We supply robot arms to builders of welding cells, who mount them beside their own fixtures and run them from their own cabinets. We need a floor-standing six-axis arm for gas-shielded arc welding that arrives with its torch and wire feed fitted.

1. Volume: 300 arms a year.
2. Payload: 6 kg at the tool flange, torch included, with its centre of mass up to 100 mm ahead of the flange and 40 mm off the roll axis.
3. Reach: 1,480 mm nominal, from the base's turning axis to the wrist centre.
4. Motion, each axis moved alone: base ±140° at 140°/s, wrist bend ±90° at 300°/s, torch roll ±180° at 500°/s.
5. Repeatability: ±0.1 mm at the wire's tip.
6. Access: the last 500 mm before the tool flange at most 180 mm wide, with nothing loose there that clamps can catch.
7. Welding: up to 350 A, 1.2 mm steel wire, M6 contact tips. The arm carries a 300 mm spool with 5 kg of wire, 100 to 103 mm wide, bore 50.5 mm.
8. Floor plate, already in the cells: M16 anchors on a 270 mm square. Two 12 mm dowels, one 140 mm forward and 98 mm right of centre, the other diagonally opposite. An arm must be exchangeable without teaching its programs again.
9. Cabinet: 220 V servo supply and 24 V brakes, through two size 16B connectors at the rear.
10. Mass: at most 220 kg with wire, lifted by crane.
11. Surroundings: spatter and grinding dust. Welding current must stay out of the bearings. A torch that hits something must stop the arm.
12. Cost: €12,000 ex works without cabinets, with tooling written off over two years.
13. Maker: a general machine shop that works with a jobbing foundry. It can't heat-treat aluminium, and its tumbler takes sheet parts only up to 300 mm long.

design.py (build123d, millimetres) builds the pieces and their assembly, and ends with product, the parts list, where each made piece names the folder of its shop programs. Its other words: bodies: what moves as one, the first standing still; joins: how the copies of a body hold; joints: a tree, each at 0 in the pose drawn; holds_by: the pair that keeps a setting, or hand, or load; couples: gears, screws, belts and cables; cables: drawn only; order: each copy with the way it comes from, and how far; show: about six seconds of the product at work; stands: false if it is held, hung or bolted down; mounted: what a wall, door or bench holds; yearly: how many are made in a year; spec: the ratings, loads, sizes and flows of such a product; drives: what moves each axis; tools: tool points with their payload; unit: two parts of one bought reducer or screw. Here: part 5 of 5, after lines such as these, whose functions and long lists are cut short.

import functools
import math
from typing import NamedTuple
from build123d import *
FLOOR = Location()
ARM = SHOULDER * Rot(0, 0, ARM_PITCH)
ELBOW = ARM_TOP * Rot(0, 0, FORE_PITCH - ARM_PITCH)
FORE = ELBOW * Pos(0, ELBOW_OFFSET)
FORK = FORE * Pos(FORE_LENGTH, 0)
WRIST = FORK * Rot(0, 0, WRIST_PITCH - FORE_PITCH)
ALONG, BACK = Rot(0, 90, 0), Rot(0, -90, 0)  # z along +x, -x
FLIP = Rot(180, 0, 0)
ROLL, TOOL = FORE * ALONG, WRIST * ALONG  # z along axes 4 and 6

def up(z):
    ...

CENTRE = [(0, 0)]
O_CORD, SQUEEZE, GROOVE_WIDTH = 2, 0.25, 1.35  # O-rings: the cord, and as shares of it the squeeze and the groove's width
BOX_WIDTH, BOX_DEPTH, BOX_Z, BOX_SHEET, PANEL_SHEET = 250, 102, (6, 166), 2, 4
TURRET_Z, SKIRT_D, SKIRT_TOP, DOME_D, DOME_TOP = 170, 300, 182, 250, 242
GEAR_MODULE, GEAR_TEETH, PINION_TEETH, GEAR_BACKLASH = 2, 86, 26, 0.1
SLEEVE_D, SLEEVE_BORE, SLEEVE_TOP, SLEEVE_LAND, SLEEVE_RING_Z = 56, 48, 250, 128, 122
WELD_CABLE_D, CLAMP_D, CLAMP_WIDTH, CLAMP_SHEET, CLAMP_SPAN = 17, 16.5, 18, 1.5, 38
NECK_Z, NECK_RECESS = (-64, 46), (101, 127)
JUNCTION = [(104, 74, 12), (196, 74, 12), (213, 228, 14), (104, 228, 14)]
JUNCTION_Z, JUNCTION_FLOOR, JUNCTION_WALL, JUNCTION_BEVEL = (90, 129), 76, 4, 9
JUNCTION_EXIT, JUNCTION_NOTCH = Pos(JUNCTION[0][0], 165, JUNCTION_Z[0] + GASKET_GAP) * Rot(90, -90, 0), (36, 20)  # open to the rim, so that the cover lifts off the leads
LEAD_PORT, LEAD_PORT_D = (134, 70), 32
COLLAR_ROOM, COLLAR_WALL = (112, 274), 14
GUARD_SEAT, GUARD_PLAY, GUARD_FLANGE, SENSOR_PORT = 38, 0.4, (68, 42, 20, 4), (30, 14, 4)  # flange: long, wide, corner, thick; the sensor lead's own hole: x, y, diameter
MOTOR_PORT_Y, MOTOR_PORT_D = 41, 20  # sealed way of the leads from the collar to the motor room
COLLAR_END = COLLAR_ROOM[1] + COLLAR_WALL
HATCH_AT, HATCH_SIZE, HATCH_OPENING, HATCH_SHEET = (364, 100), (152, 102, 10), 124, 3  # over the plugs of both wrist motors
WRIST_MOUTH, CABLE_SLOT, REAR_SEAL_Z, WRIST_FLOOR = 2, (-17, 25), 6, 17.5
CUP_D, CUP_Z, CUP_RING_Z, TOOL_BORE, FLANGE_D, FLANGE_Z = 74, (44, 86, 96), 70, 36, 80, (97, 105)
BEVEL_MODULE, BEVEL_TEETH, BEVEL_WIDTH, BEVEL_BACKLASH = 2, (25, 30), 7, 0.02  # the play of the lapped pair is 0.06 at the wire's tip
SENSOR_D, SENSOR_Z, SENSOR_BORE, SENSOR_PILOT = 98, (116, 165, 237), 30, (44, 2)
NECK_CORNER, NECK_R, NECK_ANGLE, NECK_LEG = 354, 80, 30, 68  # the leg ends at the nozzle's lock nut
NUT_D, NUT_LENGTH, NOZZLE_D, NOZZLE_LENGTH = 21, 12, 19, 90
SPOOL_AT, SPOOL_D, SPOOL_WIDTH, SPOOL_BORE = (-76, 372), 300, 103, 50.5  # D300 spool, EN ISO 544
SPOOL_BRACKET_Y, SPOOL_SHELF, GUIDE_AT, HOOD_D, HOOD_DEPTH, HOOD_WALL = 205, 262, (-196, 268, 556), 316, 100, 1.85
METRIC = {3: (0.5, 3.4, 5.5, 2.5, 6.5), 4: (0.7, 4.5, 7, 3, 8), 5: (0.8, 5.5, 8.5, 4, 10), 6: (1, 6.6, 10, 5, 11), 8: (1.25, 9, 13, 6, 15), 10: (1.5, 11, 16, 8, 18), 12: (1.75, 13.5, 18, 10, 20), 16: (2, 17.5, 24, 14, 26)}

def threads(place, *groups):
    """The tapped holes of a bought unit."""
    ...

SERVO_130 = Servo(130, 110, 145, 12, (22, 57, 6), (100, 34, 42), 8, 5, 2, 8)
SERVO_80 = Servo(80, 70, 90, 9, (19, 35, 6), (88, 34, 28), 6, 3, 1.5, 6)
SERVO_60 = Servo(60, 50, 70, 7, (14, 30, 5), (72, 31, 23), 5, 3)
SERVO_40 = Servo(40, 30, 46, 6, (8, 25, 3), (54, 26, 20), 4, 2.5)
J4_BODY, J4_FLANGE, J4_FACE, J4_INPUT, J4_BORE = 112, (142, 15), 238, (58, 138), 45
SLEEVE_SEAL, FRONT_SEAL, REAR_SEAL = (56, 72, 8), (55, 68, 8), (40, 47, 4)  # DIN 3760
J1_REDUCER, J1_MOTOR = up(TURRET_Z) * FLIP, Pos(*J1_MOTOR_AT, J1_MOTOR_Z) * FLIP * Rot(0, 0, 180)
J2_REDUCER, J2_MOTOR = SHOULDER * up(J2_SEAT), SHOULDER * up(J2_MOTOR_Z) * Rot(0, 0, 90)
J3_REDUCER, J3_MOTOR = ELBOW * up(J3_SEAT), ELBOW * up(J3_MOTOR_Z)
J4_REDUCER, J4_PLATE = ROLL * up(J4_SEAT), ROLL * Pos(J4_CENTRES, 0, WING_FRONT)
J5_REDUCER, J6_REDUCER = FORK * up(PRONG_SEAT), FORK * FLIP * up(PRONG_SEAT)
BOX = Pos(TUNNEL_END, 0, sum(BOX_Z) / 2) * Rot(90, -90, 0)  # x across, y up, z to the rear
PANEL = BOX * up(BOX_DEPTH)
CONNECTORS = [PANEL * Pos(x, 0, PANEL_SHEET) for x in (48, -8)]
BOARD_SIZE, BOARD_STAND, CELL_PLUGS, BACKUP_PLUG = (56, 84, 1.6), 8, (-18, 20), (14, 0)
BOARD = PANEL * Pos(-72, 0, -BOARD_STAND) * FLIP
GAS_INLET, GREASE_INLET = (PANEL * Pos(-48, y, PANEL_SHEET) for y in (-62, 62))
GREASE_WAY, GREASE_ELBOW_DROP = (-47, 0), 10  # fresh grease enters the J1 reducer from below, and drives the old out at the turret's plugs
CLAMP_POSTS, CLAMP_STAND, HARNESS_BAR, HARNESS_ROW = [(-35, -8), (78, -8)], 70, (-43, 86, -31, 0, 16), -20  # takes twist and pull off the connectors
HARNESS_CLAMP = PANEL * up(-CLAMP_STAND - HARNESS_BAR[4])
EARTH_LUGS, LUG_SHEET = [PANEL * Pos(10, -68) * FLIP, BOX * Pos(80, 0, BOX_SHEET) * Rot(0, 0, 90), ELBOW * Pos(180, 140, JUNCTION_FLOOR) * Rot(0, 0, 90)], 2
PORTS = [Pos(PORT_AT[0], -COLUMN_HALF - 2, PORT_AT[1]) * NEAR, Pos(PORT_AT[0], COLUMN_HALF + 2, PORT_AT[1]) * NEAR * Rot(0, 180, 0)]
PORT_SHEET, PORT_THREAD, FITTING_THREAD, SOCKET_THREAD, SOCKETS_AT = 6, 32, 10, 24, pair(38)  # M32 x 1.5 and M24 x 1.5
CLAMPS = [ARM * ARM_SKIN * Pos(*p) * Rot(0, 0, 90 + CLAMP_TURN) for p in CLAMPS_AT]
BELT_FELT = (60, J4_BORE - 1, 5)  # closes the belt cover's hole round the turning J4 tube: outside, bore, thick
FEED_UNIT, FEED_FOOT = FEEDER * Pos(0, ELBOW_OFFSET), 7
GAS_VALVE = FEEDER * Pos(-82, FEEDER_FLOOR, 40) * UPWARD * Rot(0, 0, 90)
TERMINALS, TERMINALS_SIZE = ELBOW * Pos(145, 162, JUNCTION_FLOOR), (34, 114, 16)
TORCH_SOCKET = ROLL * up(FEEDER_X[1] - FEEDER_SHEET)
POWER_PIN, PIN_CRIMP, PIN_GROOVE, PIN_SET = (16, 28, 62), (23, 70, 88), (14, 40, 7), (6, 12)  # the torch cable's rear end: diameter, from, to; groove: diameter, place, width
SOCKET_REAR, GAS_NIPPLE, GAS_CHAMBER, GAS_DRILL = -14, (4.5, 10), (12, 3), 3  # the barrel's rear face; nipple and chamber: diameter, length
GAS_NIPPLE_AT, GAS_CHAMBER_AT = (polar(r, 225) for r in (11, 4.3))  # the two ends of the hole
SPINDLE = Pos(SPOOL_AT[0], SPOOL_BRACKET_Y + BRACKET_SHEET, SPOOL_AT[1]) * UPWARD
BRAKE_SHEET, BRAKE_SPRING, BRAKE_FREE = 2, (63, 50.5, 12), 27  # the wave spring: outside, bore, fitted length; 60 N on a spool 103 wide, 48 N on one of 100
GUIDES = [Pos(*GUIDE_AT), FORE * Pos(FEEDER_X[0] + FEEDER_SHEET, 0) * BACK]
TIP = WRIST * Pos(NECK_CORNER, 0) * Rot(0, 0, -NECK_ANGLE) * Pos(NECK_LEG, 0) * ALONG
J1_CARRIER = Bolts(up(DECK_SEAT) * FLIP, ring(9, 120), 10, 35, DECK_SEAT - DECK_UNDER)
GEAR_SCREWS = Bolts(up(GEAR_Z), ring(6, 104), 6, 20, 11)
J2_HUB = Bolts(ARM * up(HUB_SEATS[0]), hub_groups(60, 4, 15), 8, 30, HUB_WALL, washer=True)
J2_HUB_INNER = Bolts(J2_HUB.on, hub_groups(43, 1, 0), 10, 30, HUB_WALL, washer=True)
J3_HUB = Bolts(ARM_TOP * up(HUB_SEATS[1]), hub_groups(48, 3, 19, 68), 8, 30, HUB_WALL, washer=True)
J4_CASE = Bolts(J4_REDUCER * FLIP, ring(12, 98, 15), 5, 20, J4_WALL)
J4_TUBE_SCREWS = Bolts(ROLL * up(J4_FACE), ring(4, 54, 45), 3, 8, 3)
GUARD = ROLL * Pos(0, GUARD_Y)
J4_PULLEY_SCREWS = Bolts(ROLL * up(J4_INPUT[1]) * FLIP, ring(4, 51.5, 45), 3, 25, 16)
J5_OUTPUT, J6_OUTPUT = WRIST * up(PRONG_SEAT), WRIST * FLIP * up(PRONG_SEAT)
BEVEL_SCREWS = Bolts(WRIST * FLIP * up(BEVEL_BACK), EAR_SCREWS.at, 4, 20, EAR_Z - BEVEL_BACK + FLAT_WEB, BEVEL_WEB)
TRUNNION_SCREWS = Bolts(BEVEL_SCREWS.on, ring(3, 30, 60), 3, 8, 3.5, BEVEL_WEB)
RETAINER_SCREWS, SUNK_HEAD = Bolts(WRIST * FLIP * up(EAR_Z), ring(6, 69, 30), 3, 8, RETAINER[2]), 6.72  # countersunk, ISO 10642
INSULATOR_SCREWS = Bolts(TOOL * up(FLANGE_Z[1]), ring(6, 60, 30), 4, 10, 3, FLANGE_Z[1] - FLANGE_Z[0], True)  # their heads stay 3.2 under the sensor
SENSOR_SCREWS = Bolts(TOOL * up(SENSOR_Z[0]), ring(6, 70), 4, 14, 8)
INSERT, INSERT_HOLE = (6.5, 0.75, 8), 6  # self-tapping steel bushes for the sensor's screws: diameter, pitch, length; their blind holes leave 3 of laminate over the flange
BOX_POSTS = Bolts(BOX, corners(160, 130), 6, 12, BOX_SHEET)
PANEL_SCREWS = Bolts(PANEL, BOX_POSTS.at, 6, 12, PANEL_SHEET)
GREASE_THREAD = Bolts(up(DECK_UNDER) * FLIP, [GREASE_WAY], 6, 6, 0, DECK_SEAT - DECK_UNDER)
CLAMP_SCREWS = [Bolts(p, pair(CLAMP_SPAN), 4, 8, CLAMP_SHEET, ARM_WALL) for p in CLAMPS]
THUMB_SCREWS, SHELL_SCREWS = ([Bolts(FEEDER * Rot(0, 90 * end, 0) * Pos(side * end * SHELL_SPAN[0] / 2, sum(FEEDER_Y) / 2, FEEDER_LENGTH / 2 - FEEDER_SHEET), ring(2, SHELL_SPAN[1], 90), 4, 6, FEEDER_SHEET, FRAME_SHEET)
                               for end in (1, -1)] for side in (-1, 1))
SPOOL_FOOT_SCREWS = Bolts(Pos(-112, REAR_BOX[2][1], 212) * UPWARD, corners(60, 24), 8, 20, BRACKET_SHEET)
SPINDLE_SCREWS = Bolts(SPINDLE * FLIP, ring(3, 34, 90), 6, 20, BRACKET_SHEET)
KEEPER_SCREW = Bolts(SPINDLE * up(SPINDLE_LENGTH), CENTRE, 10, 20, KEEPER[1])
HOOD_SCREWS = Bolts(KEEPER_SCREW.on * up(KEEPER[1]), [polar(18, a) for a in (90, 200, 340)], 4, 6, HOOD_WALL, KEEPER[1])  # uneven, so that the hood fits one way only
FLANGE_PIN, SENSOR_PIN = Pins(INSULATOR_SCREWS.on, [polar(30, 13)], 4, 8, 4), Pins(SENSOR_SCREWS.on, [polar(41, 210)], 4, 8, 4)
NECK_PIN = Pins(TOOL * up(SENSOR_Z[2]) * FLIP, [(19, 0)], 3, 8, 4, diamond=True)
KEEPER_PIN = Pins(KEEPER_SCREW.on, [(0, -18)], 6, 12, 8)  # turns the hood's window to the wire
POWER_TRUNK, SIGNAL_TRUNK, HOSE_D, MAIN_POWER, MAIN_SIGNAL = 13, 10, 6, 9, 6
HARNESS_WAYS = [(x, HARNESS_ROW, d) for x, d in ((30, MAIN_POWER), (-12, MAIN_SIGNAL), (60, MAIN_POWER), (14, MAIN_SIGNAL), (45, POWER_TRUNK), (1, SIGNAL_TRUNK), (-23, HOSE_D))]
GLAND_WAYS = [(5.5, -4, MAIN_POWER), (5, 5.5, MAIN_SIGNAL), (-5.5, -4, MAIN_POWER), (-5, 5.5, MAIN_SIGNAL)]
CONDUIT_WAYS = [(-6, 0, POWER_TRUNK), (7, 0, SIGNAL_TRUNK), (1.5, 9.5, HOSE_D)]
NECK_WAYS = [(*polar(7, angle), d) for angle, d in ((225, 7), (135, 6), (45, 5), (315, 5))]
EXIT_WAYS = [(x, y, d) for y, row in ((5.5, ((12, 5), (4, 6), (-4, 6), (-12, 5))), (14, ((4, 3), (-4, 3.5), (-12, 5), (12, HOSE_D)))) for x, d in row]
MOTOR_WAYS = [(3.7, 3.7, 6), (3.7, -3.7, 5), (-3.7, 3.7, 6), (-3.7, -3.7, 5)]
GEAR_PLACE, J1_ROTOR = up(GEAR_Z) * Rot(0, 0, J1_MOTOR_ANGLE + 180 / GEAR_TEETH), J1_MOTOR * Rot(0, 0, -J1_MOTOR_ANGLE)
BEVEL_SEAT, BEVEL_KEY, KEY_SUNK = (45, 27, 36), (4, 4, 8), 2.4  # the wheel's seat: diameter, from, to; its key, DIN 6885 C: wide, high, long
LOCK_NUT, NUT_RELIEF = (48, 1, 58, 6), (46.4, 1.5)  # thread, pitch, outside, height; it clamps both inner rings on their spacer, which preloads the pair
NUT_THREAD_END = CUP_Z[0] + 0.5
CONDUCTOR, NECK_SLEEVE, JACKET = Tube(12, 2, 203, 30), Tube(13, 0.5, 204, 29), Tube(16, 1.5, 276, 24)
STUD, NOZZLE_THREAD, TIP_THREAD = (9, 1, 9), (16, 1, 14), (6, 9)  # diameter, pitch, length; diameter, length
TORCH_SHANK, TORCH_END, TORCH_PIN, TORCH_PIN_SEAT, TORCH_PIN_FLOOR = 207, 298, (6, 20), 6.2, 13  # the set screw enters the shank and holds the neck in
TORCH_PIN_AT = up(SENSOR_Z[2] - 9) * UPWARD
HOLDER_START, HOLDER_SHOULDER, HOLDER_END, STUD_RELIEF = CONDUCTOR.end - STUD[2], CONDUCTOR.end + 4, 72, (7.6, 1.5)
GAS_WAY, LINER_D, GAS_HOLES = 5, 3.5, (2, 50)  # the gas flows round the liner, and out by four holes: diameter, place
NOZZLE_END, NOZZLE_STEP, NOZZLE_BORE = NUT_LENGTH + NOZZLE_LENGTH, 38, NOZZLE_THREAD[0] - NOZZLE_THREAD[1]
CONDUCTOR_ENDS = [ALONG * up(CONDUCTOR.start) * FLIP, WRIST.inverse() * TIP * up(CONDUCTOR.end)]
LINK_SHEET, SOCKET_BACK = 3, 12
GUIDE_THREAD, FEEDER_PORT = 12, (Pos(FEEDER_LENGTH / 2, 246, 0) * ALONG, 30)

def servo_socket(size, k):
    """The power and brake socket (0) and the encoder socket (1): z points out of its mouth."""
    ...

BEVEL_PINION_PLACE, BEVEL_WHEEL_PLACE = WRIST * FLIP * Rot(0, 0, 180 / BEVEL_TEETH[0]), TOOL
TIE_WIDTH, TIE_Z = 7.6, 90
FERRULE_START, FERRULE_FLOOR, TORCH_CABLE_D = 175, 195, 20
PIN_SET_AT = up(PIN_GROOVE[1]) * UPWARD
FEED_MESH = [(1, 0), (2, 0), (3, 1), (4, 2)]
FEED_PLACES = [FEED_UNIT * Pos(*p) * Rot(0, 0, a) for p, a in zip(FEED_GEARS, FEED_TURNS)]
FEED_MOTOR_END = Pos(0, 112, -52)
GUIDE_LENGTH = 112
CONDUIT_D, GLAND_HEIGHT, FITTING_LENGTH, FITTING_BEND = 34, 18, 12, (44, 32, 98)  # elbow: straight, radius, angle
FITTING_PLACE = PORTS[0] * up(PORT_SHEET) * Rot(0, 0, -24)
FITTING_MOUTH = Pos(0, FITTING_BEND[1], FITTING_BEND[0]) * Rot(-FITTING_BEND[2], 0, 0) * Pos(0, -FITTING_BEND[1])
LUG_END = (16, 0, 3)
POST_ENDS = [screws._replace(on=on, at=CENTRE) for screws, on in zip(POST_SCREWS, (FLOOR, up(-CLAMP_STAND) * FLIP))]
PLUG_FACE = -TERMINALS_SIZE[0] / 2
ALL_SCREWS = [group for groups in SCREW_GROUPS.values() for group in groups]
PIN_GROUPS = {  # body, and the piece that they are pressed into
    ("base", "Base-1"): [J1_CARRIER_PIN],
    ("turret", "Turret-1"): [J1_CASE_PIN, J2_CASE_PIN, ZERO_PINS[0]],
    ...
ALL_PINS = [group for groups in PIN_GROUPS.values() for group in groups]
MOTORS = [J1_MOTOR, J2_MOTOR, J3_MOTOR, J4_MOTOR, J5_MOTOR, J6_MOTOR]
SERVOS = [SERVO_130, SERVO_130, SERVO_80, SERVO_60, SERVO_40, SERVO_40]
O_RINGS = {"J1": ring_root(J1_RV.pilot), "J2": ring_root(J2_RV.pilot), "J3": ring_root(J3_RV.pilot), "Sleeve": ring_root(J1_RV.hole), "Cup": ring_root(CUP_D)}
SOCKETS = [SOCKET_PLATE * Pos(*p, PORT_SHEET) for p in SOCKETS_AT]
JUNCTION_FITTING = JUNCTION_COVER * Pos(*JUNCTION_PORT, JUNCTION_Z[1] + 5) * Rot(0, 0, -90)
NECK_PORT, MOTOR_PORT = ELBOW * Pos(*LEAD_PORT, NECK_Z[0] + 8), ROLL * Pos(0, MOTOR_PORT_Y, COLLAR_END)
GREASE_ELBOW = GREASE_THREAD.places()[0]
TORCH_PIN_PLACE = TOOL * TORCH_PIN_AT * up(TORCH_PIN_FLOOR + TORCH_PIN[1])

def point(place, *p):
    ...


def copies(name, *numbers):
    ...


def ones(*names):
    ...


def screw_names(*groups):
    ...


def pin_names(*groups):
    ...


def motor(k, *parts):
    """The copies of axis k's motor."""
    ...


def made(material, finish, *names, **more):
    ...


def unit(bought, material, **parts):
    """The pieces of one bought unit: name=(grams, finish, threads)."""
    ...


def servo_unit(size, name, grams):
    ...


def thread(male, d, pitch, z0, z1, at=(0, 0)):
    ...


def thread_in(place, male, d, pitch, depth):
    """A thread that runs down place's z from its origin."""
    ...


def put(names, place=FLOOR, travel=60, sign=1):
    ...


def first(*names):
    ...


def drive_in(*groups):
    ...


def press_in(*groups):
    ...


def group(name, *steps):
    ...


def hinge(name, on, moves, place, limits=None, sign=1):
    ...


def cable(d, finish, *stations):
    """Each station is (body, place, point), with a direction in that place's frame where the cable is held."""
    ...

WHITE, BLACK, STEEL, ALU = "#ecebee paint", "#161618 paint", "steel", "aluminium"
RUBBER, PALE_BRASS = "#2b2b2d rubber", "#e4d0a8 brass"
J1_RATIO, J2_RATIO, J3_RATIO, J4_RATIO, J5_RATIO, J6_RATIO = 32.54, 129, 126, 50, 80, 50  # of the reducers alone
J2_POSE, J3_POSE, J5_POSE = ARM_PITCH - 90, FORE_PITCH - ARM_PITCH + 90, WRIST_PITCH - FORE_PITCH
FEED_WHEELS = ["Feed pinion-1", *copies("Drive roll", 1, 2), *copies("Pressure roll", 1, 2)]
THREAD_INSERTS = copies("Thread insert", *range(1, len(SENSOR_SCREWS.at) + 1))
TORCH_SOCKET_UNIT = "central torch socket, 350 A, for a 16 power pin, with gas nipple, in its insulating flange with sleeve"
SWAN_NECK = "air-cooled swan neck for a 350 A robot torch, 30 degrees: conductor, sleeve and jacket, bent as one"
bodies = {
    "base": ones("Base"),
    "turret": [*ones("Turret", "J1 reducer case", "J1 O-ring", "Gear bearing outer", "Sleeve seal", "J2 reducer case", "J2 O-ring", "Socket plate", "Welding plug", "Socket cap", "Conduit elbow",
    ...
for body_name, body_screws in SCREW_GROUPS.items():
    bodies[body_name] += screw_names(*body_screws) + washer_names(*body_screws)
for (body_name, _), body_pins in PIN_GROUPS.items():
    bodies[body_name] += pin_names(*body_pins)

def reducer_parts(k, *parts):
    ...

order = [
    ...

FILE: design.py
    group("spool holder", first("Spool bracket-1"), put("Spool spindle-1", SPINDLE), *drive_in(SPINDLE_SCREWS), *press_in(KEEPER_PIN), put("Wire guide-1", travel=20), put("Nut M12-1", FLIP, 14)),
    put("@spool holder", SPINDLE), *drive_in(SPOOL_FOOT_SCREWS), put("Wire spool-1", SPINDLE, 140), *(put(name, SPINDLE) for name in ones("Brake felt", "Brake plate", "Brake spring")),
    group("hood", first("Spool keeper-1"), put("Spool hood-1", SPINDLE, 120), *drive_in(HOOD_SCREWS)), put("@hood", SPINDLE, 120), *drive_in(KEEPER_SCREW),
    put(copies("Cable clamp", 1, 2), CLAMPS[0]), *drive_in(*CLAMP_SCREWS),
    *press_in(FLANGE_PIN), group("insulator", first("Insulator-1"), put(THREAD_INSERTS, TOOL, 12), *press_in(SENSOR_PIN)),
    put("@insulator", TOOL), *drive_in(INSULATOR_SCREWS), put(ones("Sensor base", "Sensor head"), TOOL), put(screw_names(SENSOR_SCREWS), TOOL, 130),
    group("swan neck", first(*ones("Torch neck", "Neck sleeve", "Conductor")), put("Torch body-1", TOOL, 100, -1), *press_in(NECK_PIN), put("Cable ferrule-1", TOOL, 20, -1)),
    put("@swan neck", TOOL, 70), put("Torch set screw-1", TORCH_PIN_PLACE, 30),
    put("Tip holder-1", TIP), put("Contact tip-1", TIP), put("Nozzle nut-1", TIP, 110), put("Nozzle bush-1", TIP, 110), put("Nozzle-1", TIP, 110),
]


X, Y, Z, NOT_X, NOT_Y, NOT_Z = (1, 0, 0), (0, 1, 0), (0, 0, 1), (-1, 0, 0), (0, -1, 0), (0, 0, -1)


def on(body, place, *stations):
    """Stations in one frame: a point, or a point and a direction."""
    return [(body, place, *s) if len(s) == 2 else (body, place, s) for s in stations]


def into(body, k, socket):
    """The end of a lead in the power (0) or encoder (1) socket of axis k's motor."""
    return body, MOTORS[k - 1] * servo_socket(SERVOS[k - 1], socket), (0, 0, 0), NOT_Z


def from_connector(k, row):
    return "base", CONNECTORS[k], (0, row, -14), NOT_Z


def up_the_sleeve(n, x, y, low):
    """Through the n-th way of the harness clamp and the base's tunnel, round a loop, and up axis 1, at (x, y) in the sleeve.
    The leads lie free from the clamp to the turret's glands, 700 and more: the loop takes the twist of axis 1, and lets the panel be pulled out."""
    across, row, _ = HARNESS_WAYS[n]
    return [*on("base", HARNESS_CLAMP, ((across, row, HARNESS_BAR[4]), NOT_Z), ((across, row, 0), NOT_Z)),
            *on("base", FLOOR, ((-150, -0.8 * across, low + 4), X), ((-10, 100 - y, low), X), ((x + 48, 100 - y, low), X), ((x + 98 - y, 50, low), NOT_Y), ((x + 48, y, low), NOT_X), ((x, y, low + 48), Z)),
            ("turret", FLOOR, (x, y, SLEEVE_TOP - 8), Z)]


def main_lead(k, socket, row, sleeve, *bow):
    """The power (0) or encoder (1) lead of axis 1 or 2, out through the gland in the turret's far port."""
    n = 2 * (k - 1) + socket
    x, y, d = GLAND_WAYS[n]
    return cable(d, (POWER, SIGNAL)[socket], from_connector(socket, row), *up_the_sleeve(n, *sleeve), *on("turret", PORTS[1], ((x, y, -6), Z), ((x, y, PORT_SHEET + GLAND_HEIGHT), Z)),
                 *on("turret", FLOOR, *bow), into("turret", k, socket))


def up_the_arm(side=0, lift=0):
    """The way of the corrugated conduit; side and lift shift a cable that runs in it."""
    return [("turret", FITTING_PLACE * FITTING_MOUTH, (side, lift, 0), Z), ("turret", FLOOR, (95 + side, -165 + lift, 384)),
            *on("lower arm", ARM, (21, -side, 182 - lift), ((140, 28 - side, 113 - lift), (1, 0.1, -0.15)), ((300, 44 - side, 104 - lift), X), ((470, 34 - side, 98 - lift), X), (575, 28 - side, 136 - lift)),
            *on("elbow", ELBOW, (25, 45 - side, 196 - lift), (99, 87 - side, 210 - lift)), ("elbow", JUNCTION_FITTING, (side, -lift, FITTING_LENGTH), NOT_Z)]


def to_the_elbow(n):
    """Out of the turret's near port and inside the conduit to the junction box."""
    side, lift, _ = CONDUIT_WAYS[n]
    return [*on("turret", FITTING_PLACE, ((side, lift, -FITTING_THREAD), Z), ((side, lift, FITTING_BEND[0]), Z)), *up_the_arm(side, lift), ("elbow", JUNCTION_FITTING, (side, -lift, -FITTING_THREAD), NOT_Z)]


def trunk(n, row, sleeve, cores, *loop):
    """The power (0) or signal (1) trunk. Its sheath ends in the junction cover; the cores go on in a loop, so that the cover lifts far enough to pull their plugs."""
    finish, way_in = (POWER, SIGNAL)[n], to_the_elbow(n)
    return cable(CONDUIT_WAYS[n][2], finish, from_connector(n, row), *up_the_sleeve(4 + n, *sleeve), *way_in), cable(cores, finish, way_in[-1], *on("elbow", ELBOW, *loop))


def down_the_neck(n):
    """The n-th lead from the terminal block, through the elbow's neck and out of its far side."""
    x, (px, py) = 134 + 7.5 * n, (LEAD_PORT[0] + NECK_WAYS[n][0], LEAD_PORT[1] + NECK_WAYS[n][1])
    return on("elbow", ELBOW, ((x, 105, 86), NOT_Y), ((x, 86.5, 67), NOT_Z), ((x, 86.5, 36), NOT_Z), ((px, py, NECK_Z[0] + 14), NOT_Z), ((px, py, NECK_Z[0] - 2), NOT_Z))


def through_the_notch(n):
    return on("elbow", ELBOW * JUNCTION_EXIT, ((*EXIT_WAYS[n][:2], -JUNCTION_WALL - 3), Z), ((*EXIT_WAYS[n][:2], 2), Z))


def out_of_the_box(n):
    """From its plug on the terminal block through the n-th way of the junction grommet."""
    plug = JUNCTION[0][0] - (ELBOW.inverse() * TERMINALS).position.X - PLUG_FACE
    return [("elbow", ELBOW * JUNCTION_EXIT, (*EXIT_WAYS[n][:2], plug), Z), *through_the_notch(n)]


# The wrist's leads lie as one bundle in a clock spring round the torch cable, behind the belt cover: 540 to 630 free from the junction grommet to the tie on the guard.
# The 150 degrees of axis 4 only wind it from a mean radius of 52 to 40, or open it to 75, and twist no lead; from the tie on they lie still in the forearm's own tube
COIL_R, COIL_ANGLES, COIL_STEP, COIL_TAIL = (70, 34), (45, 495), 45, 25  # its first and last radius and angle, from the near side downward; the radius at which it turns forward
IN_THE_COIL = [(70, 0), (69, 6), (63, 0), (62, 6), (75, 4)]  # x, and radius over the coil's
ON_THE_GUARD = [(14, -8.5), (16.2, -3.2), (16.2, 3.2), (14, 8.5), (10.9, -11.4)]  # y, z


def through_axis_4(n):
    """From the n-th way of the junction grommet round the coil, and along the guard through the J4 tube."""
    (r0, r1), (a0, a1), (x, over), coil = COIL_R, COIL_ANGLES, IN_THE_COIL[n], []
    fall = (r1 - r0) / (a1 - a0)
    for a in range(a0, a1 + 1, COIL_STEP):
        r = r0 + over + fall * (a - a0)
        coil.append(("elbow" if a < (a0 + a1) / 2 else "forearm", FORE * Rot(a, 0, 0), (x, 0, r), (0, -r, math.degrees(fall))))
    tail = "forearm", FORE * Rot(a1 + COIL_STEP, 0, 0), (x, 0, COIL_TAIL + over), (0.1, -1, -0.6)
    return [*out_of_the_box(n), *coil, tail, *on("forearm", FORE, ((TIE_Z + TIE_WIDTH, *ON_THE_GUARD[n]), X), ((J4_FACE + 2, *ON_THE_GUARD[n]), X))]


def wrist_lead(k, socket, n, lane):
    """To a wrist motor: through the motor grommet, and in a bow under the hatch; lane: its z in the motor room."""
    across, above, d = MOTOR_WAYS[2 * (k - 5) + socket]
    end, top = Vector(point(FORE.inverse() * MOTORS[k - 1] * servo_socket(SERVO_40, socket))), HATCH_AT[1] - 3
    over = [((326, top - 1, lane), X), ((end.X - 19, top, end.Z), X)] if k == 5 else [((324, top, (lane + end.Z) / 2), (1, 0, (end.Z - lane) / 30))]
    return cable(d, (POWER, SIGNAL)[socket], *through_axis_4(n), *on("forearm", MOTOR_PORT, ((across, above, -COLLAR_WALL), Z), ((across, above, 0), Z)),
                 *on("forearm", FORE, ((306, 70, (2 * lane - across) / 3), (0, 1, lane / 60)), *over), into("forearm", k, socket))


# The torch cable runs nearly straight between the prongs and bends round axis 5 into the flange's bore, whose mouth lies on that axis.
# It is 15 longer than the straight way, for bends of R60 at 110 degrees
def through_the_fork(z):
    return [*on("forearm", FORE, ((440, 8, z), (1, 0.16, 0)), ((628, 44, z), X)), *on("wrist", WRIST, ((WRIST_MOUTH, -4, z), (1, 0.25, 0)), ((50, 2, z), X))]


def cell_lead(way):
    return cable(2.4, "red rubber", *on("base", PANEL, ((96, way * 51, -12), (0, way, 0)), ((96, way * 62, -24), NOT_Z), ((70, way * 44, -44), NOT_X), ((-60, way * 26, -44), NOT_X)),
                 ("base", BOARD, (CELL_PLUGS[0], -way * CELL_PLUGS[1], BOARD_SIZE[2]), NOT_Z))


def down_the_torch(end):
    tangent = NECK_R * math.tan(math.radians(NECK_ANGLE / 2))
    return [*on("torch", TOOL, ((0, 0, FERRULE_FLOOR), Z), ((0, 0, NECK_CORNER - tangent), Z)), *on("torch", TIP, ((0, 0, tangent - NECK_LEG), Z), ((0, 0, end), Z))]


def from_lug(body, k):
    return body, EARTH_LUGS[k], LUG_END, X


POWER, SIGNAL, HOSE, EARTH = "#1e1e20 rubber", "#26262a rubber", "blue plastic", "#7ab82a plastic"
# Rails, all from the cabinets, which are left out; routes and sections:
#   motor power, 220 V three-phase from one servo amplifier an axis, behind the cabinet's breaker, at the power connector: J1 and J2 9 A rated, 27 A for
#   a second, 1.5 mm2, on six 40 A poles; J3 4.8 A, 14 A peak, 1 mm2, J4 2.8 A, 8.4 A peak, 0.5 mm2, and J5 and J6 1.1 A, 3.3 A peak, 0.3 mm2, on twelve 16 A poles and
#   the 17.5 A terminal block; the six brake pairs on twelve 10 A poles. Each power lead also has its earth and its brake pair; the power trunk has 21 thin-wall cores.
#   protective earth: panel, box, base and elbow have their own screws on bare metal; turret and forearm are earthed by the flanges of their motors.
#   brakes, 24 V, 3.2 A in all, one output an axis; they close without power. The stop button and the collision sensor open the chain that drops amplifiers and brakes.
#   encoders, 5 V 0.2 A each, one serial input an axis, at the signal connector; 3.6 V backup, 0.3 mA, from two cells through the battery board's fuses and diodes.
#   feed motor, 24 V 5 A with its encoder, and gas valve, 24 V 0.25 A, from the welding source by the signal connector; collision sensor, 24 V 10 mA loop.
#   welding current, to 350 A: inlet socket, link, outlet socket, 50 mm2 cable, torch socket, torch cable, ferrule, conductor, tip holder, tip; back by the work's own cable.
cables = [
    # J1 and J2: power and encoder
    main_lead(1, 0, 14, (-9, 11, 46), (0, 122, 290), (-56, 176, 322)), main_lead(1, 1, 22, (-16, 2, 58), (4, 114, 320), (-56, 160, 398)),
    main_lead(2, 0, 0, (5, 14, 34), (26, 116, 326), (22, 102, 412)), main_lead(2, 1, 10, (16, 7, 44), (34, 132, 322), (42, 168, 412)),
    # the conduit, with the power trunk, the signal trunk and the gas hose in it; it is corrugated, and drawn smooth
    cable(CONDUIT_D, RUBBER, *up_the_arm()),
    *trunk(0, -18, (1, 0, 62), 8, (150, 146, 103), ((184, 184, 100), Y), ((162, 208, 86), NOT_X)),
    *trunk(1, -4, (13, -6, 48), 6, (156, 122, 108), ((190, 166, 110), Y), ((162, 194, 86), NOT_X)),
    cable(HOSE_D, HOSE, ("base", GAS_INLET, (0, 0, -18), NOT_Z), *up_the_sleeve(6, -8, -11, 36), *to_the_elbow(2), ("elbow", ELBOW, (131, 134, 107), Y), *through_the_notch(7),
          *on("elbow", ELBOW, (64, 168, 110), (22, 222, 68), ((-26, 246, 7), NOT_X), ((-44, 246, 7), NOT_X), (-110, 238, 40), (-250, 196, 40), ((-299, 156, 40), NOT_Y)), ("elbow", GAS_VALVE, (0, 24, 13), NOT_Y)),
    # grease line of axis 1
    cable(HOSE_D, "white plastic", ("base", GREASE_INLET, (0, 0, -18), NOT_Z), *on("base", FLOOR, (-236, 44, 124), ((-160, 18, 88), X)), ("base", GREASE_ELBOW, (-14, 0, GREASE_ELBOW_DROP), X)),
    # gas from the valve to the torch socket
    cable(HOSE_D, HOSE, ("elbow", GAS_VALVE, (0, -24, 13), NOT_Y), ("elbow", ELBOW, (-130, 146, 40)), *on("elbow", TORCH_SOCKET, *(((*GAS_NIPPLE_AT, SOCKET_REAR - z), Z) for z in (GAS_NIPPLE[1], 0)))),
    # J3 and J4
    cable(NECK_WAYS[0][2], POWER, *down_the_neck(0), *on("elbow", ELBOW, (100, 84, -108), (34, 90, -121)), into("elbow", 3, 0)),
    cable(NECK_WAYS[3][2], SIGNAL, *down_the_neck(3), *on("elbow", ELBOW, (100, 76, -122), (28, 80, -174)), into("elbow", 3, 1)),
    cable(NECK_WAYS[1][2], POWER, *down_the_neck(1), *on("elbow", ELBOW, (150, 88, -98), (196, 110, -118)), into("elbow", 4, 0)),
    cable(NECK_WAYS[2][2], SIGNAL, *down_the_neck(2), *on("elbow", ELBOW, (166, 94, -92), (240, 118, -112)), into("elbow", 4, 1)),
    # J5, J6 and the collision sensor
    wrist_lead(5, 0, 1, -12), wrist_lead(5, 1, 0, -28), wrist_lead(6, 0, 2, 3), wrist_lead(6, 1, 3, 28),
    cable(EXIT_WAYS[4][2], SIGNAL, *through_axis_4(4), *on("forearm", ROLL, *(((*SENSOR_PORT[:2], z), Z) for z in (COLLAR_ROOM[1] - 2, COLLAR_END))),
          *through_the_fork(-13), ("torch", TOOL, (16.3, 0, SENSOR_Z[1]), Z)),
    # feed motor and gas valve
    cable(EXIT_WAYS[6][2], POWER, *out_of_the_box(6), *on("elbow", ELBOW, (58, 200, 90), (20, 232, 46), ((-26, 251, -3), NOT_X), ((-44, 251, -3), NOT_X)), ("elbow", FEED_UNIT * FEED_MOTOR_END, (20, -10, 0), NOT_X)),
    cable(EXIT_WAYS[5][2], SIGNAL, *out_of_the_box(5), *on("elbow", ELBOW, (56, 190, 90), (16, 220, 44), ((-26, 240, -1), NOT_X), ((-44, 240, -1), NOT_X), (-110, 232, 28), (-226, 212, 32)), ("elbow", GAS_VALVE, (0, 0, 52), NOT_Z)),
    # protective earth of the panel, the box and base, and the elbow
    cable(3.5, EARTH, from_lug("base", 0), ("base", PANEL, (48, -54, -26)), ("base", CONNECTORS[0], (0, -32, -14), Z)),
    cable(3.5, EARTH, from_lug("base", 1), ("base", BOX, (66, 36, 40)), ("base", CONNECTORS[0], (0, 32, -14), Z)),
    cable(3.5, EARTH, from_lug("elbow", 2), ("elbow", TERMINALS, (TERMINALS_SIZE[0] / 2, 14, 6), NOT_X)),
    # encoder backup
    cell_lead(1), cell_lead(-1),
    cable(5, SIGNAL, ("base", BOARD, (*BACKUP_PLUG, BOARD_SIZE[2]), Z), ("base", PANEL, (-40, -24, -36)), ("base", CONNECTORS[1], (0, -28, -14), Z)),
    # welding cable and wire conduit, with the slack that axes 2 and 3 take up; the wire; the torch cable
    cable(WELD_CABLE_D, RUBBER, ("turret", SOCKETS[0], (0, 0, 70), Z), *on("turret", FLOOR, (8, -307, 305), (109, -324, 380), (136, -296, 449)), ("lower arm", ARM, (64, 12, 253)),
          *(("lower arm", clamp, (0, 0, CLAMP_D / 2), NOT_Y) for clamp in CLAMPS), ("lower arm", ARM, (560, 60, 148)),
          *on("elbow", ELBOW, (-58, 100, 162), (-30, 196, 150), (-8, 210, 96)), ("elbow", TORCH_SOCKET * up(18) * BACK, (0, 0, 28), NOT_Z)),

    cable(10, RUBBER, ("turret", GUIDES[0], (0, 0, GUIDE_LENGTH), Z), *on("turret", FLOOR, ((-300, 320, 764), (-1, 0.5, 0)), (-560, 405, 690), (-820, 302, 540)),
          *on("elbow", ELBOW, (-892, 203, -243), (-726, 237, -105)), ("elbow", GUIDES[1], (0, 0, GUIDE_LENGTH), NOT_Z)),
    cable(1.2, "copper", ("turret", FLOOR, (SPOOL_AT[0] - 111.6, GUIDE_AT[1], SPOOL_AT[1]), Z), *on("turret", GUIDES[0], ((0, 0, -16), Z), ((0, 0, 30), Z))),
    cable(1.2, "copper", ("elbow", GUIDES[1], (0, 0, 30), NOT_Z), ("elbow", TORCH_SOCKET, (0, 0, PIN_CRIMP[1]), Z)),
    cable(TORCH_CABLE_D, "black rubber", *on("elbow", TORCH_SOCKET, *(((0, 0, z), Z) for z in PIN_CRIMP[1:])), ("forearm", GUARD, (0, 0, COLLAR_END), Z), *through_the_fork(0),
          ("torch", TOOL, (0, 0, FERRULE_START), Z), ("torch", TOOL, (0, 0, FERRULE_FLOOR), Z)),
    # the liner and the wire in it, from the torch cable to the tip
    cable(LINER_D, STEEL, *down_the_torch(HOLDER_END - TIP_THREAD[1])), cable(1.2, "copper", *down_the_torch(NOZZLE_END - 2)),
]


product = {
    "name": "Six-axis arc-welding robot",
    "yearly": 300,
    "pieces": {
        **made("cast iron", BLACK, "Base"),
        **made("ductile iron", WHITE, "Turret"),
        **made("aluminium A356", WHITE, "Lower arm", "Elbow housing", "Junction cover", "Forearm", "Near cover", "Far cover", "Wrist housing"),
        **made("steel DC01", BLACK, "Connector box"),
        **made("mild steel S235", BLACK, "Connector panel"),
        **made("aluminium 5052-H32", "#2c2c2f paint", "Feeder cover"),
        **made("mild steel S235", "#d8281c paint", "Feeder frame", inside=BLACK),
        **made("steel DC01", "zinc steel", "Cable clamp"),
        **made("structural steel S355", BLACK, "Feeder bracket", "Spool bracket"),
        **made("mild steel S235", BLACK, "Socket plate", threads=[thread(False, SOCKET_THREAD, 1.5, 0, PORT_SHEET, p) for p in SOCKETS_AT]),
        **made("mild steel S235", BLACK, "Port plate", threads=[thread(False, PORT_THREAD, 1.5, 0, PORT_SHEET)]),
        **made("copper", "copper", "Socket link"),
        **made("mild steel S235", "zinc steel", "J4 motor plate", "Wrist motor plate", "Spool keeper", "Brake plate", "Ear retainer"),
        **made("aluminium 5052-H32", WHITE, "Belt cover", "Motor hatch"),
        **made("stainless steel 304", STEEL, "Pinion shim", "Cup shim"),
        **made("foam", "black foam", "Panel gasket"),
        **made("foam", "light grey foam", "Cover gasket"),
        **made("acetal (POM)", "black plastic", "Feeder pad", "Sleeve liner"),
        **made("PA12", "black plastic", "Cable guard"),
        **made("rubber NBR", RUBBER, "Buffer pad", "Shoulder buffer", "Junction gasket", "Hatch gasket", "Belt gasket"),
        **made("steel C45", "blackened steel", "Cable sleeve", "J4 tube", "Trunnion"),
        **made("alloy steel 42CrMo4", "blackened steel", "Stop block"),
        **made("steel C45", STEEL, "Bearing spacer"),
        **made("alloy steel 42CrMo4", "blackened steel", "Tool flange", threads=[thread(True, *LOCK_NUT[:2], BEVEL_SEAT[2], NUT_THREAD_END - NUT_RELIEF[1])]),
        **made("case-hardening steel 16MnCr5", STEEL, "Centre gear", "J1 pinion"),
        **made("aluminium 6061-T6", ALU, "J4 pulley", "J4 motor pulley", "Wrist pulley", "Bearing cup", "Input cap", "Spool spindle"),
        **made("aluminium 6061-T6", WHITE, "Zero block"),
        **made("phenolic laminate", "black plastic", "Insulator"),
        **made("brass C360", PALE_BRASS, "Torch body"),
        **made("brass C360", PALE_BRASS, "Tip holder", threads=[thread_in(up(CONDUCTOR.end), True, *STUD)]),
        **made("brass C360", PALE_BRASS, "Nozzle nut", threads=[thread_in(up(NUT_LENGTH), False, *NOZZLE_THREAD[:2], NUT_LENGTH)]),
        **made("copper", "chrome", "Nozzle", threads=[thread_in(up(NUT_LENGTH) * FLIP, False, *NOZZLE_THREAD)]),
        **made("PETG", "clear", "Spool hood"),
        **made("FR4", "green plastic", "Battery board"),
        **servo_unit(SERVO_130, "1.5 kW, 7.2 N m, to 3000 rpm", 8200),
        **servo_unit(SERVO_80, "750 W, 2.4 N m, to 5000 rpm", 3300),
        **servo_unit(SERVO_60, "400 W, 1.27 N m, to 6000 rpm", 1700),
        **servo_unit(SERVO_40, "100 W, 0.32 N m, to 6000 rpm", 650),
        **unit("hollow cycloidal reducer 50C, 32.54:1, 490 N m", STEEL, J1_reducer_case=(5600, STEEL), J1_reducer_carrier=(7400, STEEL, threads(J1_REDUCER, J1_CARRIER)), J1_reducer_input=(1600, STEEL, threads(J1_REDUCER, GEAR_SCREWS))),
        **unit("cycloidal reducer size 80N, 129:1, 784 N m", STEEL, J2_reducer_case=(3700, WHITE), J2_reducer_carrier=(5200, WHITE, threads(J2_REDUCER, J2_HUB, J2_HUB_INNER)), J2_reducer_input=(400, STEEL)),
        **unit("cycloidal reducer size 42N, 126:1, 412 N m", STEEL, J3_reducer_case=(2300, WHITE), J3_reducer_carrier=(3700, WHITE, threads(J3_REDUCER, J3_HUB)), J3_reducer_input=(300, STEEL)),
        **unit("large-bore hollow strain wave reducer size 32, 50:1, 76 N m, with crossed roller bearing", STEEL, J4_reducer_case=(1000, STEEL, threads(J4_REDUCER, J4_CASE)),
               J4_reducer_output=(1600, STEEL, threads(J4_REDUCER, J4_TUBE_SCREWS)), J4_wave_generator=(500, STEEL, threads(J4_REDUCER, J4_PULLEY_SCREWS))),
        **unit("flat strain wave reducer size 17, 80:1, with crossed roller bearing, output flange and loose wave generator on its shaft", STEEL, J5_reducer_case=(210, STEEL), J5_reducer_output=(170, STEEL), J5_wave_generator=(50, STEEL)),
        **unit("flat strain wave reducer size 17, 50:1, with crossed roller bearing, output flange and loose wave generator on its shaft", STEEL, J6_reducer_case=(210, STEEL), J6_reducer_output=(170, STEEL), J6_wave_generator=(50, STEEL)),
        **unit("hardened bevel pinion, module 2, 25 teeth, ground, lapped with its wheel to 0.02 backlash, soft web with spigot and threads", STEEL,
               Bevel_pinion=(75, STEEL, threads(BEVEL_PINION_PLACE, BEVEL_SCREWS, TRUNNION_SCREWS))),
        **unit("hardened bevel wheel, module 2, 30 teeth, ground, lapped with its pinion to 0.02 backlash, soft hub with finished bore and keyway", STEEL, Bevel_wheel=(95, STEEL)),
        **unit("parallel key DIN 6885 C {} x {} x {}".format(*BEVEL_KEY), STEEL, Bevel_key=(1, STEEL)),
        **unit("slotted precision lock nut M48 x 1, 58 x 6, self-locking", STEEL, Lock_nut=(36, "blackened steel", [thread(False, *LOCK_NUT[:2], 0, -LOCK_NUT[3])])),
        **unit("self-tapping threaded insert, M4 in 6.5 x 8", "stainless steel",
               Thread_insert=(1.2, STEEL, [thread(True, INSERT[0], -INSERT[1], 0, -INSERT[2]), thread(False, SENSOR_SCREWS.m, METRIC[SENSOR_SCREWS.m][0], 0, -INSERT[2])])),
        **unit("ball bearing 61814, 70 x 90 x 10", STEEL, Gear_bearing_inner=(75, STEEL), Gear_bearing_outer=(65, STEEL)),
        **unit("thin crossed roller bearing 50 x 61 x 5, sealed, preloaded", STEEL, Ear_bearing_inner=(18, STEEL), Ear_bearing_outer=(14, STEEL)),
        **unit("ball bearing 6801-2RS, 12 x 21 x 5", STEEL, Input_bearing_inner=(3, STEEL), Input_bearing_outer=(3, STEEL)),
        **unit("ball bearing 688-2Z, 8 x 16 x 5", STEEL, Pilot_bearing_inner=(2, STEEL), Pilot_bearing_outer=(2, STEEL)),
        **unit("angular contact ball bearing 71810, 50 x 65 x 7, of a pair matched back to back for light preload", STEEL, Tool_bearing_inner=(28, STEEL), Tool_bearing_outer=(24, STEEL)),
        **{name: {"bought": "radial shaft seal {} x {} x {}".format(*size), "material": "rubber FKM", "finish": "brown rubber", "grams": size[1] // 4}
           for name, size in (("Sleeve seal", SLEEVE_SEAL), ("Front seal", FRONT_SEAL), ("Rear seal", REAR_SEAL))},
        **{f"{name} O-ring": {"bought": f"ORING {d:g}x{O_CORD}"} for name, d in O_RINGS.items()},
        **{f"Motor O-ring {size.frame}": {"bought": f"ORING {size.pilot}x{size.cord:g}"} for size in (SERVO_130, SERVO_80)},
        **{f"J{k} belt": {"bought": f"toothed belt HTD {length}-5M-9", "material": "rubber CR", "finish": "black rubber", "grams": length // 25} for k, length in ((4, 430), (5, 740), (6, 860))},
        **unit("torch collision sensor, 98 across, with 24 V break contact", ALU, Sensor_base=(750, ALU), Sensor_head=(700, BLACK, [thread_in(TORCH_PIN_AT * up(36), False, TORCH_PIN[0], 1, 36 - SENSOR_BORE / 2)])),
        **unit("insulated end ferrule of the 350 A torch cable, with hollow swivel stud M9 x 1", "brass", Cable_ferrule=(70, "black plastic", [thread_in(up(CONDUCTOR.start) * FLIP, True, *STUD)])),
        **unit(SWAN_NECK, "brass", Torch_neck=(98, PALE_BRASS, [thread_in(WRIST.inverse() * TIP * up(JACKET.end), True, *NOZZLE_THREAD[:2], JACKET.end)])),
        **unit(SWAN_NECK, "silicone rubber", Neck_sleeve=(7, "white rubber")),
        **unit(SWAN_NECK, "copper", Conductor=(138, "copper", [thread_in(end, False, *STUD) for end in CONDUCTOR_ENDS])),
        **unit("ceramic insulating bush and spatter guard for a 350 A torch, alumina, 1,500 C", "ceramic", Nozzle_bush=(3, "white ceramic")),
        **unit("insulating shoulder bush 7.1 x 10, collar 16 x 3", "phenolic laminate", Insulating_bush=(1.2, "brown plastic")),
        **unit("flanged steel spacer sleeve for M4, 7 x 13, flange 13", STEEL, Spacer_sleeve=(4, "zinc steel")),
        **unit("steel spacer ring 4.3 x 7 x 2", STEEL, Cover_spacer=(0.4, "zinc steel")),
        **unit("cable tie 7.6 x 200, heat stabilised", "PA6", Lead_tie=(2, "black plastic")),
        **unit(f"multi-turn wave spring, 63 outside, for a 50 shaft, free length {BRAKE_FREE}, 4 N/mm", "spring steel", Brake_spring=(24, STEEL)),
        **unit("soft felt ring 68 x 48 x 8", "felt", Brake_felt=(3, "grey felt")),
        **unit("soft felt ring {} x {} x {}".format(*BELT_FELT), "felt", Belt_felt=(1.3, "grey felt")),
        **unit("crimp ring lug M4 for 2.5 mm2, with toothed washer", "copper", Earth_lug=(2, "zinc steel")),
        **unit("four-roll wire feed unit, 24 V 80 W gear motor with encoder, 1.2 wire", ALU, Feed_unit=(2400, "dark grey paint"), Feed_pinion=(90, STEEL), Drive_roll=(95, STEEL), Pressure_roll=(95, STEEL)),
        **unit("contact tip M6, for 1.2 wire", "copper", Contact_tip=(14, "copper", [thread(True, 6, 1, HOLDER_END, HOLDER_END - 7)])),
        **unit(TORCH_SOCKET_UNIT, "brass", Torch_socket=(385, "brass", [thread_in(PIN_SET_AT * up(18), False, PIN_SET[0], 1, 18 - POWER_PIN[0] / 2)])),
        **unit(TORCH_SOCKET_UNIT, "phenolic laminate", Socket_flange=(35, "black plastic")),
        **unit("rear power pin of the 350 A torch cable, 16 across, with its gas seals", "brass", Power_pin=(85, "brass")),
        **unit("solenoid gas valve 24 V 6 W", "brass", Gas_valve=(140, "brass")),
        **unit("wire spool D300 with 5 kg of 1.2 steel wire", "PS", Wire_spool=(5700, "#3a3a3c plastic")),
        **unit("wire conduit end fitting M12 with bend guard", "PA6", Wire_guide=(30, "#2b2b2d plastic", [thread(True, GUIDE_THREAD, 1.75, 0, -14)])),
        **unit("conduit elbow M32 x 1.5 for 34 corrugated conduit, with three-way strain relief insert", "PA6", Conduit_elbow=(70, "#222224 plastic", [thread(True, PORT_THREAD, 1.5, 0, -FITTING_THREAD)])),
        **unit("conduit fitting M32 x 1.5 for 34 corrugated conduit, with three-way strain relief insert", "PA6", Conduit_fitting=(25, "#dcdcde plastic", [thread(True, PORT_THREAD, 1.5, 0, -FITTING_THREAD)])),
        **unit("cable gland M32 x 1.5 with four-way sealing insert, IP68", "PA6", Lead_gland=(30, "#222224 plastic", [thread(True, PORT_THREAD, 1.5, 0, -FITTING_THREAD)])),
        **unit("split cable clamp bar with seven rubber inserts, strain relief", "PA6", Harness_clamp=(70, "black plastic")),
        **unit("hexagon spacer M5 x 70, female-female", STEEL, Clamp_post=(27, "zinc steel", threads(FLOOR, *POST_ENDS))),
        **unit("bulkhead grease nipple M12 for 6 tube", "brass", Grease_inlet=(25, "brass", [thread(True, GUIDE_THREAD, 1.75, 0, -18)])),
        **unit("swivel push-in elbow M6 for 6 grease tube", "brass", Grease_elbow=(12, "brass", [thread(True, GREASE_THREAD.m, 1, 0, -GREASE_THREAD.length)])),
        **unit("capillary guide tube 4 x 1.6 x 132, for 1.2 wire", "brass", Guide_tube=(12, "brass")),
        **unit("knurled thumb screw DIN 464 M4 x 6", STEEL, Thumb_screw=(8, "blackened steel", [thread(True, 4, 0.7, 0, -THUMB_SCREWS[0].length)])),
        **unit("welding panel socket 35-50, 400 A, insulated", "brass", Welding_socket=(130, "black plastic", [thread(True, SOCKET_THREAD, 1.5, 0, -SOCKET_BACK), thread(True, GUIDE_THREAD, 1.75, -SOCKET_BACK, -26)])),
        **unit("welding cable plug 35-50, 400 A", "brass", Welding_plug=(140, "black rubber")),
        **unit("dust cap with strap for a 35-50 socket", "rubber EPDM", Socket_cap=(20, "black rubber")),
        **unit("heavy-duty connector, size 16B bulkhead housing with grip frame, modular: 6 poles 40 A 690 V, 20 poles 16 A 500 V, 12 poles 10 A 250 V, and earth", ALU, Power_connector=(280, "grey paint")),
        **unit("heavy-duty connector, size 16B bulkhead housing with grip frame, 72 poles, 10 A 250 V", ALU, Signal_connector=(280, "grey paint")),
        **unit("snap-in clip for an 18.5 cell", "PA6", Cell_clip=(5, "black plastic")),
        **unit("bulkhead gas fitting M12 for 6 hose", "brass", Gas_inlet=(25, "brass", [thread(True, GUIDE_THREAD, 1.75, 0, -18)])),
        **unit("plug-in terminal block, 64 poles, 17.5 A 400 V", "PA6", Terminal_block=(90, "green plastic")),
        **unit("lithium cell ER18505, 3.6 V 4 Ah, with leads and plug", "steel", Cell=(32, "blue plastic")),
        **unit("hexagon spacer M6 x 100, male-female", STEEL, Box_post=(68, "zinc steel", [thread(True, 6, 1, 0, -BOX_POSTS.length), *threads(BOX * up(BOX_SHEET), PANEL_SCREWS._replace(at=CENTRE))])),
        **{f"{name} grommet": {"bought": bought, "material": "rubber NBR", "finish": "black rubber", "grams": grams} for name, bought, grams in (
            ("Feeder", f"cable grommet for a {FEEDER_PORT[1]} hole", 4), ("Junction", "slide-in cable entry grommet 36 x 20, eight ways, IP54, with strain relief", 8),
            ("Neck", f"sealing grommet for a {LEAD_PORT_D} hole, four ways, IP65, with strain relief", 11), ("Motor", f"sealing grommet for a {MOTOR_PORT_D} hole, four ways, IP65, with strain relief", 6))},
        "Standoff": {"bought": f"STANDOFF M3x{BOARD_STAND + PANEL_SHEET}"},
        "Nut M12": {"bought": "ISO4035 M12"},
        "Grease plug": {"bought": "ISO4026 M8x8", "finish": WHITE},
        "Hub plug": {"bought": "ISO4026 M8x8", "finish": WHITE},
        "Torch set screw": {"bought": "ISO4026 M6x20"},
        "Wrist plug": {"bought": "ISO4026 M6x6"},
        "Pinion set screw": {"bought": "ISO4026 M6x8"},
        "Pulley set screw": {"bought": "ISO4026 M3x6"},
        "Cable set screw": {"bought": "ISO4026 M{}x{}".format(*PIN_SET)},
        "Retainer screw": {"bought": f"ISO10642 M{RETAINER_SCREWS.m}x{RETAINER_SCREWS.length}"},
        **{g.name: {"bought": f"ISO2338 {g.d}x{g.length}"} for g in ALL_PINS if not g.diamond},
        **{g.name: {"bought": f"diamond locating pin {g.d} x {g.length}, hardened, shank p6, head f7", "material": "steel", "finish": STEEL} for g in ALL_PINS if g.diamond},
        "Washer M4": {"bought": "ISO7089 M4"},
        **{f"Washer M{m}": {"bought": f"small hardened washer ISO 7092 M{m}, 300 HV", "material": STEEL, "finish": "zinc steel", "grams": 2} for m in (8, 10)},
        **{f"Screw M{g.m}x{g.length}": {"bought": f"ISO4762 M{g.m}x{g.length}", "finish": "zinc steel"} for g in ALL_SCREWS},
    },
    "bodies": bodies,
    "joins": [
        *([f"Standoff-{k}", "Connector panel-1", "press"] for k in range(1, 5)),
        *([f"Buffer pad-{k}", "Stop block-1", "glue"] for k in (1, 2)),
        *([f"Sleeve liner-{k}", "Cable sleeve-1", "press"] for k in (1, 2)),
        *([f"Cell-{k}", f"Cell clip-{k}", "clamp"] for k in (1, 2)),
        *([*ones(a, b), "press"] for a, b in (("Gear bearing inner", "Centre gear"), ("Sleeve seal", "Turret"), ("Ear bearing inner", "Trunnion"), ("Bevel wheel", "Tool flange"),
                                              ("Front seal", "Bearing cup"), ("Rear seal", "Wrist housing"), ("Socket cap", "Welding socket"), ("Neck grommet", "Elbow housing"), ("Motor grommet", "Forearm"))),
        ["Welding plug-1", "Welding socket-1", "press"],  # a twist lock draws the plug home
        *([f"Tool bearing outer-{k}", "Bearing cup-1", "press"] for k in (1, 2)),
        *([f"{name} bearing inner-{k - 4}", f"J{k} wave generator-1", "press"] for k in (5, 6) for name in ("Input", "Pilot")),
        ["Lead tie-1", "Cable guard-1", "tie"],
        ["Shoulder buffer-1", "Turret-1", "glue"], ["Shoulder buffer-2", "Turret-1", "glue"], ["Shoulder buffer-3", "Elbow housing-1", "glue"],
        *([pin, piece, "press"] for (_, piece), groups in PIN_GROUPS.items() for pin in pin_names(*groups)),
        ["Guide tube-1", "Torch socket-1", "press"], ["Guide tube-2", "Wire guide-2", "press"],
        ["Panel gasket-1", "Connector panel-1", "glue"], ["Belt felt-1", "Belt cover-1", "glue"],
        ["Torch neck-1", "Torch body-1", "solder"],
    ],
    "joints": [
        hinge("J1", "base", "turret", up(TURRET_Z), [-165, 165]),
        hinge("J2", "turret", "lower arm", J2_REDUCER, [-100 - J2_POSE, 70 - J2_POSE]),
        hinge("J3", "lower arm", "elbow", J3_REDUCER, [-80 - J3_POSE, 80 - J3_POSE]),
        hinge("J4", "elbow", "forearm", J4_REDUCER, [-150, 150]),
        hinge("J5", "forearm", "wrist", FORK, [-110 - J5_POSE, 110 - J5_POSE]),
        hinge("J6", "wrist", "torch", TOOL * up(CUP_Z[1]), [-220, 220]),
        hinge("centre gear", "turret", "centre gear", GEAR_PLACE),
        hinge("J4 input", "elbow", "J4 input", J4_REDUCER),
        hinge("J5 input", "forearm", "J5 input", J5_REDUCER),
        hinge("bevel pinion", "wrist", "bevel pinion", J6_OUTPUT),
        hinge("J6 input", "forearm", "J6 input", J6_REDUCER),
        *(hinge(f"J{k + 1} rotor", on, f"J{k + 1} rotor", MOTORS[k], sign=-1 if k in (0, 3) else 1) for k, on in enumerate(("turret", "turret", "elbow", "elbow", "forearm", "forearm"))),
        *(hinge(f"feed {k}", "elbow", f"feed {k}", place) for k, place in enumerate(FEED_PLACES)),
        {**hinge("spool", "turret", "spool", SPINDLE), "holds_by": ones("Brake felt", "Wire spool")},
    ],
    "couples": [
        {"follows": "centre gear", "drive": "J1", "ratio": -J1_RATIO, "between": reducer_parts(1, "reducer input", "reducer carrier"), "unit": True},
        {"follows": "J1 rotor", "drive": "centre gear", "ratio": -GEAR_TEETH / PINION_TEETH, "between": ones("J1 pinion", "Centre gear")},
        {"follows": "J2 rotor", "drive": "J2", "ratio": J2_RATIO, "between": reducer_parts(2, "reducer input", "reducer carrier"), "unit": True},
        {"follows": "J3 rotor", "drive": "J3", "ratio": -J3_RATIO, "between": reducer_parts(3, "reducer input", "reducer carrier"), "unit": True},
        {"follows": "J4 input", "drive": "J4", "ratio": -J4_RATIO, "between": reducer_parts(4, "wave generator", "reducer output"), "unit": True},
        {"follows": "J4 rotor", "drive": "J4 input", "between": ones("J4 motor pulley", "J4 pulley"), "belt": "J4 belt-1"},
        {"follows": "J5 input", "drive": "J5", "ratio": -J5_RATIO, "between": reducer_parts(5, "wave generator", "reducer output"), "unit": True},
        {"follows": "J5 rotor", "drive": "J5 input", "between": copies("Wrist pulley", 1, 2), "belt": "J5 belt-1"},
        {"follows": "bevel pinion", "drive": "J6", "ratio": -BEVEL_TEETH[1] / BEVEL_TEETH[0], "between": ones("Bevel pinion", "Bevel wheel")},
        {"follows": "J6 input", "drive": "bevel pinion", "ratio": -J6_RATIO, "between": reducer_parts(6, "wave generator", "reducer output"), "unit": True},
        {"follows": "J6 rotor", "drive": "J6 input", "between": copies("Wrist pulley", 3, 4), "belt": "J6 belt-1"},
        *({"follows": f"feed {a}", "drive": f"feed {b}", "ratio": -1, "between": [FEED_WHEELS[a], FEED_WHEELS[b]]} for a, b in FEED_MESH),
    ],
    # rated and peak: the lesser of what the motor gives through its gearing and what the reducer bears
    "drives": [
        *({"joint": f"J{k + 1}", "by": motor(k + 1, "Stator", "Rotor"), "rated": rated, "peak": peak, "speed": speed, "brake": True, **({"with": "J5"} if k == 5 else {})}
          for k, (rated, peak, speed) in enumerate(((490, 1225, 163), (740, 1960, 139), (240, 700, 200), (76, 216, 200), (15, 29, 360), (10, 26, 600)))),
        {"joint": "feed 0", "by": ones("Feed unit", "Feed pinion"), "rated": 2, "peak": 5, "speed": 1300, "brake": False},
    ],
    "tools": [{"on": "Tool flange-1", "at": point(TOOL, 0, 0, FLANGE_Z[1]), "payload_kg": 6}],
    "cables": cables,
    "order": order,
    "show": [
        {"move": {"J1": -30, "J2": -50, "J3": -8, "J4": 20, "J5": 26, "J6": -50}, "seconds": 1.6},
        {"move": {"J2": -58, "J3": -12, "J5": 42}, "seconds": 0.6},
        {"move": {"J1": 30, "J4": -20, "J6": 50, "feed 0": 1440, "spool": 200}, "seconds": 2.4, "steady": True},
        {"move": {"J2": -30, "J3": 0, "J5": 20}, "seconds": 0.6},
        {"move": {"J1": 0, "J2": 0, "J4": 0, "J5": 0, "J6": 0}, "seconds": 1.2},
    ],
    "stands": False,
    "mounted": ["Base-1"],
    "spec": {"grams": 176000, "flows": [{"of": "argon and CO2 shielding gas", "bar": 0.5, "in": point(TORCH_SOCKET, *GAS_NIPPLE_AT, SOCKET_REAR - GAS_NIPPLE[1] + 2), "out": point(TORCH_SOCKET, 0, 0, PIN_CRIMP[1] - 2), "bore": 2},
                                        {"of": "argon and CO2 shielding gas", "bar": 0.5, "in": point(TOOL, 0, 0, FERRULE_FLOOR + 4), "out": point(TIP, 5.5, 0, NOZZLE_END - 3), "bore": 2}]},
}
